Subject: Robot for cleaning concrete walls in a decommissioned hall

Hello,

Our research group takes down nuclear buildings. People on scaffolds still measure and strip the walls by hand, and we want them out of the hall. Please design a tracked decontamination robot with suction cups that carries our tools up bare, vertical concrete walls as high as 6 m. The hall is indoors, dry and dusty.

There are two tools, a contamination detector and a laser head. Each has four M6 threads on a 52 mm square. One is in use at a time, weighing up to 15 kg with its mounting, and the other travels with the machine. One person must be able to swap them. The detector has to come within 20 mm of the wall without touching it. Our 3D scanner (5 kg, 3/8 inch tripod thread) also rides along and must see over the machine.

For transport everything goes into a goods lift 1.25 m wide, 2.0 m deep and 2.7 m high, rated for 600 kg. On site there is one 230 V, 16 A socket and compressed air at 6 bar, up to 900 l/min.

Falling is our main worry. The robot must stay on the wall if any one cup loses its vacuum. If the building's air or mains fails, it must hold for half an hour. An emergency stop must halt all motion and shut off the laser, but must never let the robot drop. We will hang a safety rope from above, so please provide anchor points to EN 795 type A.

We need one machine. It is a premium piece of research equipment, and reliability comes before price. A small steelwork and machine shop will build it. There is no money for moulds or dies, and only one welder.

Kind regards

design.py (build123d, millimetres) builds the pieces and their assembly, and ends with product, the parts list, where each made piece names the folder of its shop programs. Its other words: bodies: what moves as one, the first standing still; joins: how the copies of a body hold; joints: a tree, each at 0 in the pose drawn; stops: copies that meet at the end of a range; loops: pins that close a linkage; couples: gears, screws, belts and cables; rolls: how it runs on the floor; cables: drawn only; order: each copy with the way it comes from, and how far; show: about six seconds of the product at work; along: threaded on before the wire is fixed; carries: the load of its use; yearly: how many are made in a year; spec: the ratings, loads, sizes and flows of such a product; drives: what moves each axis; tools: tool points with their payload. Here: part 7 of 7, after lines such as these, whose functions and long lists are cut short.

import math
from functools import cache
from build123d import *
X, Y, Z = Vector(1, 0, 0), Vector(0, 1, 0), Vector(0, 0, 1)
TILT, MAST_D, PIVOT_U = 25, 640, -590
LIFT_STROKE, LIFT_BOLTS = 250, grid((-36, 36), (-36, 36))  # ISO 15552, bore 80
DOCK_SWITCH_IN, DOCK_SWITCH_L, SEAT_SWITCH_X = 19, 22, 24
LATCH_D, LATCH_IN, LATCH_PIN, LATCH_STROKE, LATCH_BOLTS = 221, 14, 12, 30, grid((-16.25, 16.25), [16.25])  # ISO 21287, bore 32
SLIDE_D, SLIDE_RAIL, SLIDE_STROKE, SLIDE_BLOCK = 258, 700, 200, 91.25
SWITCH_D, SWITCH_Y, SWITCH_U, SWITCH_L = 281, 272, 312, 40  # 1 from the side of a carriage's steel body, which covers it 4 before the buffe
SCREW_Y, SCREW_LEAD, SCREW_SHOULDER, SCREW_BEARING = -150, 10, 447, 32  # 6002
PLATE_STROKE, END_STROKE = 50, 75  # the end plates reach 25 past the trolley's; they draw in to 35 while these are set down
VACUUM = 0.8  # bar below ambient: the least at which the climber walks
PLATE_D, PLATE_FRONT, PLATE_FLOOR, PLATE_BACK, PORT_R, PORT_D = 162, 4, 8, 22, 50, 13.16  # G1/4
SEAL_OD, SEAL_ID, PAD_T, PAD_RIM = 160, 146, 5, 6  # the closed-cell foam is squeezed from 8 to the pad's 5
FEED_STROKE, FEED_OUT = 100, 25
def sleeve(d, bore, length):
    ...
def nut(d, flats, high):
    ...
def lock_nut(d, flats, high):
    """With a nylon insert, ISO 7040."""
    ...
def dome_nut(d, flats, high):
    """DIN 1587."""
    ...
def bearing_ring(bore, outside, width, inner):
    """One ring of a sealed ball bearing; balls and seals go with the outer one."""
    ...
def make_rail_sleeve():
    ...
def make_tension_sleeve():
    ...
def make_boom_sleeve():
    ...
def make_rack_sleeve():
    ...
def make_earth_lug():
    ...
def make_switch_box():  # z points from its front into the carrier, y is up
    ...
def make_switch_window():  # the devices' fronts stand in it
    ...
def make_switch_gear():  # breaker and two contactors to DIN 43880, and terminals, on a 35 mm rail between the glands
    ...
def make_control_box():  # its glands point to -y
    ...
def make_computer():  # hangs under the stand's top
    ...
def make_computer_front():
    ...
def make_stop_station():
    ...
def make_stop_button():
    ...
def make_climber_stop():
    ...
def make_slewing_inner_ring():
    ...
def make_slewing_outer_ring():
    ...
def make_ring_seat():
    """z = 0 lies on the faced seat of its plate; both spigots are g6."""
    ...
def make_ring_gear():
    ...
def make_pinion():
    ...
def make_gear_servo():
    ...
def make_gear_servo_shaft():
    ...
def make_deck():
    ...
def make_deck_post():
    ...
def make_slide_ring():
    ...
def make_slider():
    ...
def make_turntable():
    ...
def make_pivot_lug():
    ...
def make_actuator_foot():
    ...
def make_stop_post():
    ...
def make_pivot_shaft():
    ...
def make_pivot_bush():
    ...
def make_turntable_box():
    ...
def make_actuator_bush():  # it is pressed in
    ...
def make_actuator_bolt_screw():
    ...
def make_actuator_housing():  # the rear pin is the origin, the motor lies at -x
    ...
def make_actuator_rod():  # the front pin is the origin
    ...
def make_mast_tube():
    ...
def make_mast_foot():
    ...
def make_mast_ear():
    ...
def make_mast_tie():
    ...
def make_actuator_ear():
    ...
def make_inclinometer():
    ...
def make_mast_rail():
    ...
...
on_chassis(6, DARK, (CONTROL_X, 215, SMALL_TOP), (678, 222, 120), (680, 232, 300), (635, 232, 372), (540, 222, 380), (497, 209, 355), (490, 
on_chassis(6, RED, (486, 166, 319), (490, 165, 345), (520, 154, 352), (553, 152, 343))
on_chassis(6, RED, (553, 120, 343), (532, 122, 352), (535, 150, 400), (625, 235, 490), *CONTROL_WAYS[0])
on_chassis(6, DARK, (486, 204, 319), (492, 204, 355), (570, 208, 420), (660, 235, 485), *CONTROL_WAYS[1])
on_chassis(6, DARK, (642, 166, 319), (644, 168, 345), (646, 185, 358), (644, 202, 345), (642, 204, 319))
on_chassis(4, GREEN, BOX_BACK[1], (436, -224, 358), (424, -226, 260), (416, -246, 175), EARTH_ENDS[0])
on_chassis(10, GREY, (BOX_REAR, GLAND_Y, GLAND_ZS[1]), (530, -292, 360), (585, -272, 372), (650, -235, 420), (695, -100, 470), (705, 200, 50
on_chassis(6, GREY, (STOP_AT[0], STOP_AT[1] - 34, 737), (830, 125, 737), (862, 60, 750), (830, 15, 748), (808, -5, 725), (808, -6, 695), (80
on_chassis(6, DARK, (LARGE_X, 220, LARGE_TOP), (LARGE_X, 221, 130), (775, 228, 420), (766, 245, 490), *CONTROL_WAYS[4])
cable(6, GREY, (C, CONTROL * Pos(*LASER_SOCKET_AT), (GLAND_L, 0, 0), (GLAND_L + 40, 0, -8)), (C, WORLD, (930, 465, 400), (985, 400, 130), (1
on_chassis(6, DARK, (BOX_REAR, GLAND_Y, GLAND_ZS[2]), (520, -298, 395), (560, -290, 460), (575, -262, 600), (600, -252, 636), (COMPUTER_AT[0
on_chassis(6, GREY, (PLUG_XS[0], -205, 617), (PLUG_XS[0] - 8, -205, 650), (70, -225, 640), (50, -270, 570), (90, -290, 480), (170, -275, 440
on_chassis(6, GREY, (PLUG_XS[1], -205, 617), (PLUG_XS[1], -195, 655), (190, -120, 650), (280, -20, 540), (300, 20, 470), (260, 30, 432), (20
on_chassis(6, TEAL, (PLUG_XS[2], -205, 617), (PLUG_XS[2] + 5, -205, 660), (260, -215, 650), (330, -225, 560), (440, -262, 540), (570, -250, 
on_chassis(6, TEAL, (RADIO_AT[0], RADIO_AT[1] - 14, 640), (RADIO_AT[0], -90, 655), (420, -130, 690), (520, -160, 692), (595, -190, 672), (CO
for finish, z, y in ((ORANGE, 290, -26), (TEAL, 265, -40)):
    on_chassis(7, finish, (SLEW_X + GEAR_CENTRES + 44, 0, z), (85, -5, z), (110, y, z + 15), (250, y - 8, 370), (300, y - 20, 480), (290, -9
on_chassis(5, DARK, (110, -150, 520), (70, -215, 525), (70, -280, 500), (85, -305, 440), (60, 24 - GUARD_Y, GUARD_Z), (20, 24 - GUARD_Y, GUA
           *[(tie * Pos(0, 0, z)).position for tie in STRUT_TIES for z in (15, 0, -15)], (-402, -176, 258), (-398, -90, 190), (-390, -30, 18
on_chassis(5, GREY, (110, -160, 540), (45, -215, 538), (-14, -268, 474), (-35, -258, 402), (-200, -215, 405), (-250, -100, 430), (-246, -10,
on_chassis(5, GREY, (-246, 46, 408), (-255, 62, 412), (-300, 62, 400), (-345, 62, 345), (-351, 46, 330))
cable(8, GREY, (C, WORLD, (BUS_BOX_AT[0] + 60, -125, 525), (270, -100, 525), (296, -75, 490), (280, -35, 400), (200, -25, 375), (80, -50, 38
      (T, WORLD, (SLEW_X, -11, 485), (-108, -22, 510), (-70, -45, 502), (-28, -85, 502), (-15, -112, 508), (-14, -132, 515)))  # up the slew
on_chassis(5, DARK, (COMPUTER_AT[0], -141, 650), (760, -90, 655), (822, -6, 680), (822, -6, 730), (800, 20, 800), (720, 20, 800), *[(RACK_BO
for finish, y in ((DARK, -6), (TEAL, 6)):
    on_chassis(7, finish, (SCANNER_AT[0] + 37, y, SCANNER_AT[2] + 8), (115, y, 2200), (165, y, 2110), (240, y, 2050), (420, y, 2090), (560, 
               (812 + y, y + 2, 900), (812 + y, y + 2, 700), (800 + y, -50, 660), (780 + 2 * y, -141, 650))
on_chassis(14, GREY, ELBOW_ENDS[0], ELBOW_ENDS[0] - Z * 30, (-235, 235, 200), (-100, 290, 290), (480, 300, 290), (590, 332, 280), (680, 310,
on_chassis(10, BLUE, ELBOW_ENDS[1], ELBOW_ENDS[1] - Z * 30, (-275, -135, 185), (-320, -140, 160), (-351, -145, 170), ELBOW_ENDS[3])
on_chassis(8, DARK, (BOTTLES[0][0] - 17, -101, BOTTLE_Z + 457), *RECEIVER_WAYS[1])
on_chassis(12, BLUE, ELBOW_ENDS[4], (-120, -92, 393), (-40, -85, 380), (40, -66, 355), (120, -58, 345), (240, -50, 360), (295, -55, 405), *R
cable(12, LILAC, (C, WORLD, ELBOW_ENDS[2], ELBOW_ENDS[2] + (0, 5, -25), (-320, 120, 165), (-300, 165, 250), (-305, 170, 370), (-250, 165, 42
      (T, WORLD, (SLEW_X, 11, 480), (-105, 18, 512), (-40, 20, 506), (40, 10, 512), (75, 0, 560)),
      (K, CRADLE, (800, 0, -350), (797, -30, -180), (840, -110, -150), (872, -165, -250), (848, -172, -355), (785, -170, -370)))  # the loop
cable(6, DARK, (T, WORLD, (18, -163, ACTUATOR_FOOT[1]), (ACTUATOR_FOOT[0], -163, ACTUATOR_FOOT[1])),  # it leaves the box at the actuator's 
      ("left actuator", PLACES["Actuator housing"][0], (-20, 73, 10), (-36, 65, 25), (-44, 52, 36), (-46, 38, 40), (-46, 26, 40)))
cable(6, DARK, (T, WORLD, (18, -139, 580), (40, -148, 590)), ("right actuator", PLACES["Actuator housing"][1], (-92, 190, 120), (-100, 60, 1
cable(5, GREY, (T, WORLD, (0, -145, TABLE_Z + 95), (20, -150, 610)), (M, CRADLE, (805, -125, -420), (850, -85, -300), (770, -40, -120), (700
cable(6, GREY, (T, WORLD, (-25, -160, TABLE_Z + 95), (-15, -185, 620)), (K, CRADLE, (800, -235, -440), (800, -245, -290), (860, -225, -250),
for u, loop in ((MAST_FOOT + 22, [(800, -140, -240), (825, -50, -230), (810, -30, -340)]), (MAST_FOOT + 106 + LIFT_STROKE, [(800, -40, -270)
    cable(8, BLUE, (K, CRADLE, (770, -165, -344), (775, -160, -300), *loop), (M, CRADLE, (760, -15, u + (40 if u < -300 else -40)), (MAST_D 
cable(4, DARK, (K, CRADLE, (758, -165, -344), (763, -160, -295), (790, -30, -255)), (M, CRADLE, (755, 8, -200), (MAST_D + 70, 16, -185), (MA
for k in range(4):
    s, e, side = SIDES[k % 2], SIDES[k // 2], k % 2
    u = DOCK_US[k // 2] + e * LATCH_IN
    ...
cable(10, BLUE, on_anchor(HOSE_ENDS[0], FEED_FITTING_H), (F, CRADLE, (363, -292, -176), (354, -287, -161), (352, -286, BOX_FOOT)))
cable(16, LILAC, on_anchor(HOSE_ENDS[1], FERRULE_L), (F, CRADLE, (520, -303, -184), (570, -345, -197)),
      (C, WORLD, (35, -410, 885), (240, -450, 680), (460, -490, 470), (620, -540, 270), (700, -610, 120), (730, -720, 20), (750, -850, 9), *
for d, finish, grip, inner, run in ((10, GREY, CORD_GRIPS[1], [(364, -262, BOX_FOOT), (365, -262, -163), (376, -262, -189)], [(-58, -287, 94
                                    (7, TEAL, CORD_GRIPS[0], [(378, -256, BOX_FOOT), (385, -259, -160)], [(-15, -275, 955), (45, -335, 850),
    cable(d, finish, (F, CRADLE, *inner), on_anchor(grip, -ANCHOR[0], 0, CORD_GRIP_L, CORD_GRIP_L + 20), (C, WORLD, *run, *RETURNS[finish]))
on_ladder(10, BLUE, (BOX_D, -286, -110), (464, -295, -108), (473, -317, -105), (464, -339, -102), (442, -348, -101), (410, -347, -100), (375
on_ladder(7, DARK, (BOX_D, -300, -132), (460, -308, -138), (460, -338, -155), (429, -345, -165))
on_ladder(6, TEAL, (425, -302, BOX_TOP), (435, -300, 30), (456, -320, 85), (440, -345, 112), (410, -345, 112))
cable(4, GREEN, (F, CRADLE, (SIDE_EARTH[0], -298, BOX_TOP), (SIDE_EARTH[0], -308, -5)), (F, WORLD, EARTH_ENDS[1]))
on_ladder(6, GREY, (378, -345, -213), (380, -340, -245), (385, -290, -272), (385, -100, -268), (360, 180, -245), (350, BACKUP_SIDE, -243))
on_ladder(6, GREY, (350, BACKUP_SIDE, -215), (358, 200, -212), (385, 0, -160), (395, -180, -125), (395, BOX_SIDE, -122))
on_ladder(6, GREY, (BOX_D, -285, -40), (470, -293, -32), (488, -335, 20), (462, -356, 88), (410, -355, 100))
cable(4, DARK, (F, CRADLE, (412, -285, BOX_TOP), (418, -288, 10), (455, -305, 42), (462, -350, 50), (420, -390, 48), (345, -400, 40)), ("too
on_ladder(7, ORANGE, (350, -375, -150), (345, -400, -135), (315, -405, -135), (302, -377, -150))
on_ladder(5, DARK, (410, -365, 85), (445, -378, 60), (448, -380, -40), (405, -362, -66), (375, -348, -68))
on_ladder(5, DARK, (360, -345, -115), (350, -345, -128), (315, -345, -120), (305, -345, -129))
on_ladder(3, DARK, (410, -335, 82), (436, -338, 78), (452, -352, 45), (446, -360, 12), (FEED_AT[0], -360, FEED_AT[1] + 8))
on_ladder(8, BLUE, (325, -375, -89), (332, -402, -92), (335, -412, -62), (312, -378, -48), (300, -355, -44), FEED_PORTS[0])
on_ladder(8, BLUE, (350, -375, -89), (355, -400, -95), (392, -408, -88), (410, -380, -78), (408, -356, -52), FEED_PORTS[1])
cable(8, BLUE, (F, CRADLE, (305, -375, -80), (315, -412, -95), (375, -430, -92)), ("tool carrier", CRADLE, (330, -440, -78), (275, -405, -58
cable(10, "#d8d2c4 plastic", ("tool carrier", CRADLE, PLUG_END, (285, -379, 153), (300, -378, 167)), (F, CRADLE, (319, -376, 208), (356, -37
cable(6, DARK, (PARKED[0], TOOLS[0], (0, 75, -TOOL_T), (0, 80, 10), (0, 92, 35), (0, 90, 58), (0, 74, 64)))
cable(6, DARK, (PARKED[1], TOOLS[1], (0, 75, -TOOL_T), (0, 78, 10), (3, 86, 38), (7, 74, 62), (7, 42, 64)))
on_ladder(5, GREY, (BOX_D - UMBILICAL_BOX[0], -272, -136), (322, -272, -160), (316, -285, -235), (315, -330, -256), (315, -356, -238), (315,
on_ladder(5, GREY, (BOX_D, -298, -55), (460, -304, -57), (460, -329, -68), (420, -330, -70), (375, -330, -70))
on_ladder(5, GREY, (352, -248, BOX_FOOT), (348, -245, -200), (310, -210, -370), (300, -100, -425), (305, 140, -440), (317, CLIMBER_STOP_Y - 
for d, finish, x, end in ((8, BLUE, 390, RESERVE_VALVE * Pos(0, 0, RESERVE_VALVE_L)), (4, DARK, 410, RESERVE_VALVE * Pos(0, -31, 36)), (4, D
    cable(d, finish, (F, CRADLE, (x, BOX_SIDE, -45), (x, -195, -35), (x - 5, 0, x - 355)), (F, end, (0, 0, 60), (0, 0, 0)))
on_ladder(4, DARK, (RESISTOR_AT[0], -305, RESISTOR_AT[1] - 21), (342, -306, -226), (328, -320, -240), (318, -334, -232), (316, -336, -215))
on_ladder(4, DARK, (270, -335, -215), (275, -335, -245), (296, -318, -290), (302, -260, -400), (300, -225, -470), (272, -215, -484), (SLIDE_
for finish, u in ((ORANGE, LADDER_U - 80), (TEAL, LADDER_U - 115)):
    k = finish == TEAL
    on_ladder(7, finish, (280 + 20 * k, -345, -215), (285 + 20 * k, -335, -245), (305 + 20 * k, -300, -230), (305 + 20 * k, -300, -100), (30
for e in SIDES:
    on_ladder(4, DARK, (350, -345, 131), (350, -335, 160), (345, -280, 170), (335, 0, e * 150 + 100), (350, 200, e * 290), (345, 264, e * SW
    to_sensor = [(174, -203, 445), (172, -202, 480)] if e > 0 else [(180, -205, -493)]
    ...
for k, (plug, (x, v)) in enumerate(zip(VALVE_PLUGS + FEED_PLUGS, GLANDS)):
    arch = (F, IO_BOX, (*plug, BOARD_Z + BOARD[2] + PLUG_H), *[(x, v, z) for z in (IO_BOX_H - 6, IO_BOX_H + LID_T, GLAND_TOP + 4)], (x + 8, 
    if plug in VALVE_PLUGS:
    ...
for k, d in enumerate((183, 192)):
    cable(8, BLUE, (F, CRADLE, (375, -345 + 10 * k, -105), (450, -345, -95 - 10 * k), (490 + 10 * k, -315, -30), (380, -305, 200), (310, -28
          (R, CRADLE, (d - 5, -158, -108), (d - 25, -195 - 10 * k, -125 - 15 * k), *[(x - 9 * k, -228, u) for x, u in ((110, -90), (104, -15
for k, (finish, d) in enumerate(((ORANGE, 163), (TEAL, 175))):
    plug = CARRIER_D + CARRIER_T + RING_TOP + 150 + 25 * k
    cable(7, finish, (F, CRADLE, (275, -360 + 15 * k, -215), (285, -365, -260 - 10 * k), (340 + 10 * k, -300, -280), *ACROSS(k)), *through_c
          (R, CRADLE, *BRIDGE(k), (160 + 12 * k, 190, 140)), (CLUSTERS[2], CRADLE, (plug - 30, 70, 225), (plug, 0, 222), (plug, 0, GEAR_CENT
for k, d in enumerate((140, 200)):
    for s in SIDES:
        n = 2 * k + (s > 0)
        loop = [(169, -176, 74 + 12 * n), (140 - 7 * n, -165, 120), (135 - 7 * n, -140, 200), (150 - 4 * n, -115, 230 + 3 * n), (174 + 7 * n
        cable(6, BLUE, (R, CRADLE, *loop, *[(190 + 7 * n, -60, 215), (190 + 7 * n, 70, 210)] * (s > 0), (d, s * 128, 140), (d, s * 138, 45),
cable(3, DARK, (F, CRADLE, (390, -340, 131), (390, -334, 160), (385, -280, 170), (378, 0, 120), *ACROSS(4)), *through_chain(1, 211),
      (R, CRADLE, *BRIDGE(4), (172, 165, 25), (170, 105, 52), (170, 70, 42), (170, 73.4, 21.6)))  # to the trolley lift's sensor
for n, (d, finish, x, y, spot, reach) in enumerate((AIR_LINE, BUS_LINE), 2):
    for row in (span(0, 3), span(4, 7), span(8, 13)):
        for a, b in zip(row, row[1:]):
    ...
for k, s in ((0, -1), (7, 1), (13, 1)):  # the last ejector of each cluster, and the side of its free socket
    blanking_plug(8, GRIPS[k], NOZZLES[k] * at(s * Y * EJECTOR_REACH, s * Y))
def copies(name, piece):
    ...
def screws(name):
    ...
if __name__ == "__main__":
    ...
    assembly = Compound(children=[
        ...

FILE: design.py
        *copies("Switch box", make_switch_box()),  # Switch box
        *copies("Switch window", make_switch_window()),  # Switch window
        *copies("Switch gear", make_switch_gear()),  # Switch gear
        *screws("Switch box screw"),  # Switch box screw
        *copies("Control box", make_control_box()),  # Control box
        *screws("Control box screw"),  # Control box screw
        *copies("Deck", make_deck()),  # Deck
        *copies("Slide ring", make_slide_ring()),  # Slide ring
        *copies("Deck post", make_deck_post()),  # Deck post
        *screws("Deck screw"),  # Deck screw
        *copies("Ring seat", make_ring_seat()),  # Ring seat
        *copies("Slewing inner ring", make_slewing_inner_ring()),  # Slewing inner ring
        *copies("Slewing outer ring", make_slewing_outer_ring()),  # Slewing outer ring
        *screws("Inner ring screw"),  # Inner ring screw
        *screws("Outer ring screw"),  # Outer ring screw
        *copies("Ring gear", make_ring_gear()),  # Ring gear
        *screws("Ring gear screw"),  # Ring gear screw
        *copies("Gear servo", make_gear_servo()),  # Gear servo
        *copies("Gear servo shaft", make_gear_servo_shaft()),  # Gear servo shaft
        *screws("Gear servo screw"),  # Gear servo screw
        *copies("Pinion", make_pinion()),  # Pinion
        *screws("Pinion screw"),  # Pinion screw
        *copies("Turntable", make_turntable()),  # Turntable
        *copies("Pivot lug", make_pivot_lug()),  # Pivot lug
        *copies("Actuator foot", make_actuator_foot()),  # Actuator foot
        *copies("Stop post", make_stop_post()),  # Stop post
        *screws("Stop screw"),  # Stop screw
        *copies("Stop nut", nut(12, 18, 10.8)),  # Stop nut
        *copies("Slider", make_slider()),  # Slider
        *screws("Slider screw"),  # Slider screw
        *copies("Turntable box", make_turntable_box()),  # Turntable box
        *screws("Turntable box screw"),  # Turntable box screw
        *copies("Pivot shaft", make_pivot_shaft()),  # Pivot shaft
        *copies("Mast tube", make_mast_tube()),  # Mast tube
        *copies("Mast foot", make_mast_foot()),  # Mast foot
        *copies("Mast ear", make_mast_ear()),  # Mast ear
        *copies("Mast tie", make_mast_tie()),  # Mast tie
        *copies("Actuator ear", make_actuator_ear()),  # Actuator ear
        *copies("Pivot bush", make_pivot_bush()),  # Pivot bush
        *copies("Inclinometer", make_inclinometer()),  # Inclinometer
        *screws("Inclinometer screw"),  # Inclinometer screw
        *copies("Actuator housing", make_actuator_housing()),  # Actuator housing
        *copies("Actuator rod", make_actuator_rod()),  # Actuator rod
        *copies("Actuator bush", make_actuator_bush()),  # Actuator bush
        *copies("Actuator bolt", make_actuator_bolt_screw()),  # Actuator bolt
        *copies("Actuator washer", sleeve(16, 8.4, 1.6)),  # Actuator washer
        *copies("Actuator nut", lock_nut(8, 13, 6.8)),  # Actuator nut
        *copies("Mast rail", make_mast_rail()),  # Mast rail
        *screws("Mast rail screw"),  # Mast rail screw
        *copies("Mast block", make_rail_block()),  # Mast block
        *copies("Block shim", make_block_shim()),  # Block shim
        *screws("Mast block screw"),  # Mast block screw
        *copies("Lift cylinder", make_lift_cylinder()),  # Lift cylinder
        *copies("Lift rod", make_lift_rod()),  # Lift rod
        *screws("Lift cylinder screw"),  # Lift cylinder screw
        *screws("Lift rod screw"),  # Lift rod screw
        *copies("Cradle cheek", make_cradle_cheek()),  # Cradle cheek
        *copies("Cradle yoke", make_cradle_yoke()),  # Cradle yoke
        *copies("Cradle leg", make_cradle_leg()),  # Cradle leg
        *copies("Lower brace", make_lower_brace()),  # Lower brace
        *copies("Elbow", make_elbow()),  # Elbow
        *copies("Lower arm", make_lower_arm()),  # Lower arm
        *copies("Upper arm", make_upper_arm()),  # Upper arm
        *copies("Cradle rib", make_cradle_rib()),  # Cradle rib
        *copies("Cradle head", make_cradle_head()),  # Cradle head
        *copies("Cradle rung", make_cradle_rung()),  # Cradle rung
        *copies("Fork bar", make_fork_bar()),  # Fork bar
        *copies("Left upper brace", make_left_upper_brace()),  # Left upper brace
        *copies("Right upper brace", make_right_upper_brace()),  # Right upper brace
        *copies("Dock block", make_dock_block()),  # Dock block
        *copies("Dock cap", make_dock_cap()),  # Dock cap
        *screws("Dock cap screw"),  # Dock cap screw
        *copies("Valve bracket", make_valve_bracket()),  # Valve bracket
        *copies("Cradle valve terminal", make_valve_terminal()),  # Cradle valve terminal
        *screws("Cradle valve screw"),  # Cradle valve screw
        *copies("Latch cylinder", make_latch_cylinder()),  # Latch cylinder
        *copies("Latch pin", make_latch_pin()),  # Latch pin
        *copies("Latch switch", slot_sensor(LATCH_STROKE)),  # Latch switch
        *screws("Latch screw"),  # Latch screw
        *copies("Dock switch", proximity_switch(8, DOCK_SWITCH_L)),  # Dock switch
        *copies("Dock switch nut", nut(8, 13, 4)),  # Dock switch nut
        *copies("Seat switch", proximity_switch(12, SWITCH_L)),  # Seat switch
        *copies("Switch nut", nut(12, 18, 6)),  # Switch nut
        *copies("Cable tie", make_cable_tie()),  # Cable tie
        *copies("Strut tie", make_strut_tie()),  # Strut tie
        *copies("Left beam", make_left_beam()),  # Left beam
        *copies("Right beam", make_right_beam()),  # Right beam
        *copies("Lower cross member", make_lower_cross_member()),  # Lower cross member
        *copies("Upper cross member", make_upper_cross_member()),  # Upper cross member
        *screws("Corner screw"),  # Corner screw
        *copies("Corner plate", make_corner_plate()),  # Corner plate
        *copies("Beam strip", make_beam_strip()),  # Beam strip
        *screws("Strip screw"),  # Strip screw
        *copies("Tab block", make_tab_block()),  # Tab block
        *screws("Tab block screw"),  # Tab block screw
        *copies("Lower tab", make_lower_tab()),  # Lower tab
        *copies("Upper tab", make_upper_tab()),  # Upper tab
        *screws("Tab screw"),  # Tab screw
        *screws("Tab stud"),  # Tab stud
        *copies("Stud nut", nut(10, 16, 8.4)),  # Stud nut
        *copies("Stud cap", dome_nut(10, 16, 8)),  # Stud cap
        *copies("Eye bolt", make_eye_bolt()),  # Eye bolt
        *copies("Eye ring", make_eye_ring()),  # Eye ring
        *copies("Eye washer", sleeve(24, 13, 2.5)),  # Eye washer
        *copies("Eye nut", lock_nut(12, 18, 10.8)),  # Eye nut
        *copies("Beam cover", make_beam_cover()),  # Beam cover
        *copies("Slide rail", make_slide_rail()),  # Slide rail
        *screws("Slide rail screw"),  # Slide rail screw
        *copies("Buffer", make_buffer()),  # Buffer
        *copies("Stop block", make_stop_block()),  # Stop block
        *screws("Stop block screw"),  # Stop block screw
        *copies("Switch plate", make_switch_plate()),  # Switch plate
        *screws("Switch plate screw"),  # Switch plate screw
        *copies("Limit switch", proximity_switch(12, SWITCH_L)),  # Limit switch
        *copies("Ball screw", make_ball_screw()),  # Ball screw
        *copies("Screw bearing inner", bearing_ring(15, SCREW_BEARING, 9, True)),  # Screw bearing inner
        *copies("Screw bearing outer", bearing_ring(15, SCREW_BEARING, 9, False)),  # Screw bearing outer
        *copies("Thrust bearing inner", bearing_ring(15, SCREW_BEARING, 9, True)),  # Thrust bearing inner
        *copies("Thrust bearing outer", bearing_ring(15, SCREW_BEARING, 9, False)),  # Thrust bearing outer
        *copies("Screw nut", make_screw_nut()),  # Screw nut
        *copies("Screw brake", make_screw_brake()),  # Screw brake
        *copies("Brake hub", make_brake_hub()),  # Brake hub
        *screws("Brake screw"),  # Brake screw
        *copies("Motor plate", make_motor_plate()),  # Motor plate
        *screws("Motor plate screw"),  # Motor plate screw
        *copies("Slide servo", make_slide_servo()),  # Slide servo
        *copies("Slide servo shaft", make_slide_servo_shaft()),  # Slide servo shaft
        *copies("Slide servo washer", sleeve(10, 5.3, 1)),  # Slide servo washer
        *screws("Slide servo screw"),  # Slide servo screw
        *copies("Servo pulley", make_servo_pulley()),  # Servo pulley
        *screws("Pulley set screw"),  # Pulley set screw
        *copies("Screw pulley", make_screw_pulley()),  # Screw pulley
        *copies("Slide belt", make_slide_belt()),  # Slide belt
        *copies("Belt cover", make_belt_cover()),  # Belt cover
        *screws("Belt cover screw"),  # Belt cover screw
        *copies("Slide block", make_rail_block()),  # Slide block
        *screws("Slide block screw"),  # Slide block screw
        *copies("Trolley plate", make_trolley_plate()),  # Trolley plate
        *copies("Trolley cheek", make_trolley_cheek()),  # Trolley cheek
        *screws("Trolley cheek screw"),  # Trolley cheek screw
        *copies("Nut block", make_nut_block()),  # Nut block
        *screws("Nut block screw"),  # Nut block screw
        *copies("Ball nut", make_ball_nut()),  # Ball nut
        *screws("Ball nut screw"),  # Ball nut screw
        *copies("Trolley valve terminal", make_valve_terminal()),  # Trolley valve terminal
        *screws("Trolley valve screw"),  # Trolley valve screw
        *copies("Chain arm", make_chain_arm()),  # Chain arm
        *copies("Chain bridge", make_chain_bridge()),  # Chain bridge
        *screws("Chain arm screw"),  # Chain arm screw
        *copies("Left cable chain", make_left_cable_chain()),  # Left cable chain
        *copies("Right cable chain", make_right_cable_chain()),  # Right cable chain
        *copies("Chain end", make_chain_end()),  # Chain end
        *screws("Chain end screw"),  # Chain end screw
        *screws("Bridge end screw"),  # Bridge end screw
        *screws("Right chain screw"),  # Right chain screw
        *copies("Chain holder", make_chain_holder()),  # Chain holder
        *screws("Holder screw"),  # Holder screw
        *copies("Plate cylinder", make_plate_cylinder()),  # Plate cylinder
        *copies("Plate yoke", make_plate_yoke()),  # Plate yoke
        *copies("Port valve", make_port_valve()),  # Port valve
        *copies("Lift reducer", make_lift_reducer()),  # Lift reducer
        *screws("Reducer screw"),  # Reducer screw
        *copies("Lift bar", make_lift_bar()),  # Lift bar
        *screws("Lift bar screw"),  # Lift bar screw
        *copies("Trolley cylinder", make_trolley_cylinder()),  # Trolley cylinder
        *copies("Trolley rod", make_trolley_rod()),  # Trolley rod
        *copies("Guide bush", make_guide_bush()),  # Guide bush
        *screws("Guide bush screw"),  # Guide bush screw
        *copies("Guide shaft", make_guide_shaft()),  # Guide shaft
        *copies("End shaft", make_end_shaft()),  # End shaft
        *screws("End cylinder screw"),  # End cylinder screw
        *screws("Trolley cylinder screw"),  # Trolley cylinder screw
        *copies("End carrier", make_end_carrier()),  # End carrier
        *screws("Carrier screw"),  # Carrier screw
        *copies("Lift plate", make_lift_plate()),  # Lift plate
        *screws("Lift plate screw"),  # Lift plate screw
        *copies("Trolley disc", make_trolley_disc()),  # Trolley disc
        *copies("Guard band", make_guard_band()),  # Guard band
        *screws("Band screw"),  # Band screw
        *copies("Rotary union", make_rotary_union()),  # Rotary union
        *copies("Union rotor", make_union_rotor()),  # Union rotor
        *screws("Union screw, thread lock"),  # Union screw, thread lock
        *copies("Plate swivel", make_plate_swivel()),  # Plate swivel
        *copies("Suction plate", make_suction_plate()),  # Suction plate
        *copies("Plate O ring", make_plate_o_ring()),  # Plate O ring
        *screws("Plate screw"),  # Plate screw
        *copies("Plate seal", make_plate_seal()),  # Plate seal
        *copies("Plate pad", make_plate_pad()),  # Plate pad
        *copies("Ejector", make_ejector()),  # Ejector
        *copies("Side plate", make_side_plate()),  # Side plate
        *screws("Side plate screw"),  # Side plate screw
        *screws("Side chain screw"),  # Side chain screw
        *copies("Climber controller", make_climber_controller()),  # Climber controller
        *copies("Side valve terminal", make_valve_terminal()),  # Side valve terminal
        *copies("Climber supply", make_climber_supply()),  # Climber supply
        *copies("Servo drive", make_servo_drive()),  # Servo drive
        *screws("Side unit screw"),  # Side unit screw
        *copies("Umbilical box", make_umbilical_box()),  # Umbilical box
        *copies("Umbilical anchor", make_umbilical_anchor()),  # Umbilical anchor
        *copies("Tube fitting", make_tube_fitting()),  # Tube fitting
        *copies("Hose ferrule", make_hose_ferrule()),  # Hose ferrule
        *copies("Cord grip", make_cord_grip()),  # Cord grip
        *copies("Brake resistor", make_brake_resistor()),  # Brake resistor
        *screws("Resistor screw"),  # Resistor screw
        *copies("Reserve bottle", make_reserve_bottle()),  # Reserve bottle
        *screws("Reserve screw"),  # Reserve screw
        *copies("Reserve valve", make_reserve_valve()),  # Reserve valve
        *copies("Climber battery", make_climber_battery()),  # Climber battery
        *copies("Climber stop", make_climber_stop()),  # Climber stop
        *copies("Climber stop button", make_stop_button()),  # Climber stop button
        *screws("Climber stop screw"),  # Climber stop screw
        *copies("Earth tag", make_earth_lug()),  # Earth tag
        *screws("Earth screw"),  # Earth screw
        *copies("Feed cylinder", make_feed_cylinder()),  # Feed cylinder
        *copies("Feed rod", make_feed_rod()),  # Feed rod
        *copies("Feed rail", make_feed_rail()),  # Feed rail
        *copies("Feed block", make_rail_block()),  # Feed block
        *screws("Feed rail screw"),  # Feed rail screw
        *copies("Feed lug", make_feed_lug()),  # Feed lug
        *screws("Feed lug screw"),  # Feed lug screw
        *screws("Feed rod screw"),  # Feed rod screw
        *screws("Feed cylinder screw"),  # Feed cylinder screw
        *copies("Changer block", make_changer_block()),  # Changer block
        *screws("Changer block screw"),  # Changer block screw
        *copies("Tool changer", make_tool_changer()),  # Tool changer
        *copies("Changer cone", make_changer_cone()),  # Changer cone
        *copies("Changer plug", make_changer_plug()),  # Changer plug
        *screws("Changer screw"),  # Changer screw
        *copies("IO spacer", make_io_spacer()),  # IO spacer
        *copies("IO plate", make_io_plate()),  # IO plate
        *screws("IO plate screw"),  # IO plate screw
        *copies("IO box", make_io_box()),  # IO box
        *copies("IO lid", make_io_lid()),  # IO lid
        *screws("IO box screw"),  # IO box screw
        *screws("IO lid screw"),  # IO lid screw
        *copies("Valve board", make_valve_board()),  # Valve board
        *screws("Board screw"),  # Board screw
        *copies("Stand top", make_stand_top()),  # Stand top
        *copies("Tower post", make_tower_post()),  # Tower post
        *copies("Back post", make_back_post()),  # Back post
        *copies("Boom", make_boom()),  # Boom
        *copies("Stay", make_stay()),  # Stay
        *copies("Knee", make_knee()),  # Knee
        *copies("Side rung", make_side_rung()),  # Side rung
        *copies("Stay wedge", make_stay_wedge()),  # Stay wedge
        *copies("Tower rung", make_tower_rung()),  # Tower rung
        *copies("Upper tie", make_upper_tie()),  # Upper tie
        *copies("Lower tie", make_lower_tie()),  # Lower tie
        *copies("Tie foot", make_tie_foot()),  # Tie foot
        *copies("Tie pad", make_tie_pad()),  # Tie pad
        *screws("Tower screw"),  # Tower screw
        *copies("Inner rack tube", make_inner_rack_tube()),  # Inner rack tube
        *copies("Outer rack tube", make_outer_rack_tube()),  # Outer rack tube
        *copies("Rack rung", make_rack_rung()),  # Rack rung
        *copies("Lower rack plate", make_lower_rack_plate()),  # Lower rack plate
        *copies("Upper rack plate", make_upper_rack_plate()),  # Upper rack plate
        *copies("Rack gusset", make_rack_gusset()),  # Rack gusset
        *screws("Gusset bolt"),  # Gusset bolt
        *copies("Coupling post", make_coupling_post()),  # Coupling post
        *copies("Hose coupling", make_hose_coupling()),  # Hose coupling
        *screws("Rack bolt"),  # Rack bolt
        *copies("Rack nut", nut(8, 13, 6.8)),  # Rack nut
        *copies("Computer", make_computer()),  # Computer
        *copies("Computer front", make_computer_front()),  # Computer front
        *copies("Stop station", make_stop_station()),  # Stop station
        *copies("Stop button", make_stop_button()),  # Stop button
        *screws("Top unit screw"),  # Top unit screw
        *copies("Pedestal", make_pedestal()),  # Pedestal
        *copies("Pedestal angle", make_pedestal_angle()),  # Pedestal angle
        *screws("Pedestal screw"),  # Pedestal screw
        *copies("Scanner adapter", make_scanner_adapter()),  # Scanner adapter
        *screws("Adapter screw"),  # Adapter screw
        *copies("Tripod screw", make_tripod_screw()),  # Tripod screw
        *copies("Scanner base", make_scanner_base()),  # Scanner base
        *copies("Scanner frame", make_scanner_frame()),  # Scanner frame
        *copies("Scanner cover", make_scanner_cover()),  # Scanner cover
        *copies("Scanner rim", make_scanner_rim()),  # Scanner rim
        *copies("Scanner lid", make_scanner_lid()),  # Scanner lid
        *copies("Scanner door", make_scanner_door()),  # Scanner door
        *copies("Scanner mirror", make_scanner_mirror()),  # Scanner mirror
        *copies("Tool rail", make_tool_rail()),  # Tool rail
        *copies("Tool rail washer", make_tool_rail_washer()),  # Tool rail washer
        *screws("Tool rail screw"),  # Tool rail screw
        *copies("Detector plate", make_detector_plate()),  # Detector plate
        *copies("Laser plate", make_laser_plate()),  # Laser plate
        *copies("Tool neck", make_tool_neck()),  # Tool neck
        *screws("Detector screw"),  # Detector screw
        *screws("Laser screw"),  # Laser screw
        *copies("Tool coupling", make_tool_coupling()),  # Tool coupling
        *copies("Coupling plug", make_coupling_plug()),  # Coupling plug
        *screws("Tool coupling screw"),  # Tool coupling screw
        *copies("Detector", make_detector()),  # Detector
        *copies("Mesh guard", make_mesh_guard()),  # Mesh guard
        *screws("Mesh screw"),  # Mesh screw
        *copies("Housing front", make_housing_front()),  # Housing front
        *copies("Housing back", make_housing_back()),  # Housing back
        *copies("Housing shelf", make_housing_shelf()),  # Housing shelf
        *screws("Housing screw"),  # Housing screw
        *copies("Laser head", make_laser_head()),  # Laser head
        *copies("Rack box", make_rack_box()),  # Rack box
        *screws("Rack box screw"),  # Rack box screw
        *copies("Rail sleeve", make_rail_sleeve()),  # Rail sleeve
        *copies("Tension sleeve", make_tension_sleeve()),  # Tension sleeve
        *copies("Boom sleeve", make_boom_sleeve()),  # Boom sleeve
        *copies("Rack sleeve", make_rack_sleeve()),  # Rack sleeve
    ])

SHOW = [
    ({"roll": 400, "scanner pan": 180, "scanner mirror": 1080}, 1.2),  # drives up to the wall, and scans it
    ({"lift": LIFT_STROKE, "tilt": -TILT}, 1), ({"slew": -30}, 0.5), ({"slew": 0}, 0.5),  # lifts the climber, stands it upright and lines it up
    ({CLUSTERS[0]: PLATE_STROKE, CLUSTERS[1]: PLATE_STROKE}, 0.4), ({latch: LATCH_STROKE for latch in LATCHES}, 0.2),  # the end plates take hold
    ({"roll": 280, "dock": 120}, 0.6),  # the carrier backs off, and the climber stays on the wall
    ({"turn": 90}, 0.5), ({"slide": SLIDE_STROKE}, 0.6), ({CLUSTERS[2]: PLATE_STROKE, "tool feed": FEED_STROKE - FEED_OUT}, 0.4),  # the trolley turns, steps up and takes hold; the tool is fed
    ({CLUSTERS[2]: 0, "tool feed": 0}, 0.3), ({"slide": 0, "roll": 400, "dock": 0}, 0.7), ({latch: 0 for latch in LATCHES}, 0.2)]

product = {
    "name": "Wall-climbing decontamination robot with tracked carrier",
    "yearly": 1,  # a research machine

    "pieces": PIECES,
    "bodies": BODIES,
    "joins": JOINS,
    "joints": JOINTS,
    "stops": [{"joint": "slide", "at": -SLIDE_STROKE, "between": ["Trolley cheek-1", "Buffer-1"]},
              {"joint": "slide", "at": SLIDE_STROKE, "between": ["Trolley cheek-1", "Buffer-2"]}],
    "loops": [{"between": [rod, M], "at": list(head), "axis": list(Y)} for rod, head in zip(each("actuator rod"), HEADS)],
    "couples": COUPLES,
    "rolls": {"along": [-1, 0, 0], "wheels": [["left track", "Sprocket-1"], ["right track", "Sprocket-2"]]},
    "drives": DRIVES,
    "order": ORDER,
    # Rails. Carrier: 230 V 16 A by the trailing lead to the switch box (breaker with earth-leakage trip; green lead to the chassis). Three supplies give 48 V 5 A for the slew, 48 V 12.5 A for the climber,
    #   and 24 V 10 A, which floats two 12 V 18 Ah batteries by a red and a black lead. Red and black leads go on, through the 25 A fuse on the strap, to the control box. All 24 V loads, the tilt driver too,
    #   lie behind its main switch and its 22 V cut-off; a grey multicore takes them to the switch box. If the mains fail, its standby converter keeps 5 A on the climber's 48 V, enough to walk down.
    #   Climber: no mains. The umbilical's grey lead brings the 48 V from a 10 A electronic breaker in the control box to the umbilical box (green lead to the side plate), and on to the servo drive and the converter
    #   for 24 V 5 A. The drive's bus current is limited to 6.5 A, which covers the slide's 240 W peak; with the converter's 2.2 A that is 8.7 A. The converter's 24 V pass through the climber's battery,
    #   which holds controller, valves and ejectors (45 W) for 1.7 hours if the umbilical fails. The controller switches it off once the climber is docked.
    # Air, 6 bar: by hose to the rear service unit, and from its branch port, behind filters and check valve, to the receiver, which the carrier's bottles back (3200 l); the umbilical's hose goes on from there.
    #   Hose and leads are anchored on the side plate. If that hose fails, its check valve shuts, its pressure switch sets all plates down, and the climber's reserve bottle (330 l) feeds the ejectors.
    #   Plates that don't seal are shut off. Standing on all three clusters on bottled air, the climber lets the vacuum fall to half, to save air.
    #   The reserve's latching valve is opened before the latches may let go, and shut once all four are home again, so the bottle stays full when the machine is off.
    # Track motors, 230 V 4.5 A, with brakes and encoders: inverters on the motors; yellow leads from the switch box, grey fieldbus leads from the bus box.
    # Slew servo, 48 V 5 A, with brake and encoder: drive in the bus box; orange lead for motor and brake, teal for the encoder.
    # Tilt actuators, 24 V 5 A each, with end switches and potentiometers: tilt driver in the control box, by way of switch box, bus box and turntable box; black leads. Inclinometer: grey lead from that box.
    # Lift cylinder (5/3 valve) and latches (3/2 valves; without air or current they lock): cradle valve terminal (grey lead from the turntable box), blue tubes.
    #   The lift's position transmitter: its analogue input. Four dock switches, two seat switches and four two-point latch switches: 14 of its 16 switch inputs; black leads.
    # Slide servo (120 W at 50 mm/s and 2 kN) and turning servo (130 W), one at a time, with brakes and encoders: two-axis drive on the side plate; orange and teal leads, the latter pair in the right chain.
    #   Screw brake, 24 V 0.8 A: the slide's brake output. Brake resistor, for the 30 W of a step down: the drive's chopper. Black leads.
    # End lifts and tool feed: side valve terminal, blue tubes. Trolley lift: four valves of the trolley valve terminal (two are spare), switched by the valve board; grey leads and air in the left chain.
    #   The end lifts go out through their reducers, and so press the wall with 302 N an end at the most. The bypass valves (black leads from the side valve terminal) give them the full 6 bar, to push the ladder
    #   off the wall; their coils lie in series with the trolley lift's "drawn in" contact, so that this can't happen while the trolley's plates hold.
    #   Each of an end lift's two lines opens the other's check valves by 4 mm pilot tubes. Free sockets, on these valves and on each cluster's last ejector, are plugged.
    #   Position transmitters of the tool feed and of one cylinder in each lift (the trolley's by the right chain): analogue inputs of the climber controller.
    #   Limit switches and pressure switches: its switch inputs. Black leads.
    # Ejectors, with their valves and vacuum switches: air (blue) and bus (black) from the side valve terminal, the trolley's (24 V 0.25 A) through the rotary union's air way and slip ring. Without current every ejector sucks.
    # Tools: 24 V and signals from the climber controller, through the changer. The laser's shutter has a black lead of its own from the umbilical box's safety relay, and opens only while
    #   both wall sensors in its head see the wall. The laser works in a closed, interlocked room. Lidar and air solenoids: bus box. Scanner: network from the computer, and 24 V through its terminals,
    #   on cores of their own from the control box's safety relay, by way of the switch box.
    # Interlocks: the last plates let go only with all four tabs home and all four pins right out; the latches open only with vacuum and the tabs pushed home;
    #   slide and turn run only with the free plates drawn in; the tool is fed only while the holding lift is 50 out or more; the slide stops if its current shows a snagged umbilical.
    #   Trolley or ends let go only once every plate of the other reports the working vacuum; if a holding plate falls under it, slide and turn stop and the free plates are set down.
    #   The ends are set down one after the other, and let go in the reverse order: first the end whose push loads the trolley's plates less, which is the lower, or on a level ladder the nearer.
    # Stop buttons, on the stand and on the climber: in series in one wired two-channel loop, through the umbilical's grey lead, that holds the safety relays in the control box and the umbilical box.
    #   These cut the inverters (two contactors in the switch box), the tilt driver, the torque of all three servos, the scanner's 24 V, the laser's shutter, the interlock of its source (grey lead from the control box's socket),
    #   and the coil supply of both valve terminals and the valve board. All this goes at once. A torn umbilical opens the loop too, but takes the 48 V with it:
    #   by that sign the climber's relay feeds its coils again for a few seconds, in which the plates are set down.
    #   All brakes close and the latches lock; the other valves vent, so that each cylinder stands on its piloted check valves. The ejectors are never cut.
    "cables": CABLES,
    "tools": [{"on": "Tool changer-1", "at": list((CHANGER * Pos(0, 0, 32)).position), "payload_kg": 15}],
    "carries": [{"on": ["Tool changer-1"], "newtons": 150}],
    "show": [{"move": move, "seconds": seconds} for move, seconds in SHOW],
    "spec": {"grams": 450000,
             "volts": 230, "watts": 2870,  # carrier 2450, climber 420
             # Each plate is drained from its pad into its ejector, whose valves open and shut the way; one of the fourteen is named
             "flows": [{"of": "air", "bar": VACUUM, "in": list((FLOORS[0] * Pos(PORT_R, 0, PAD_T / 2)).position), "out": list((PLATES[0] * Pos(PORT_R, 0, -5)).position), "bore": 5}],
             "mates": [["Suction plate-1", "G1/4"]]},
}
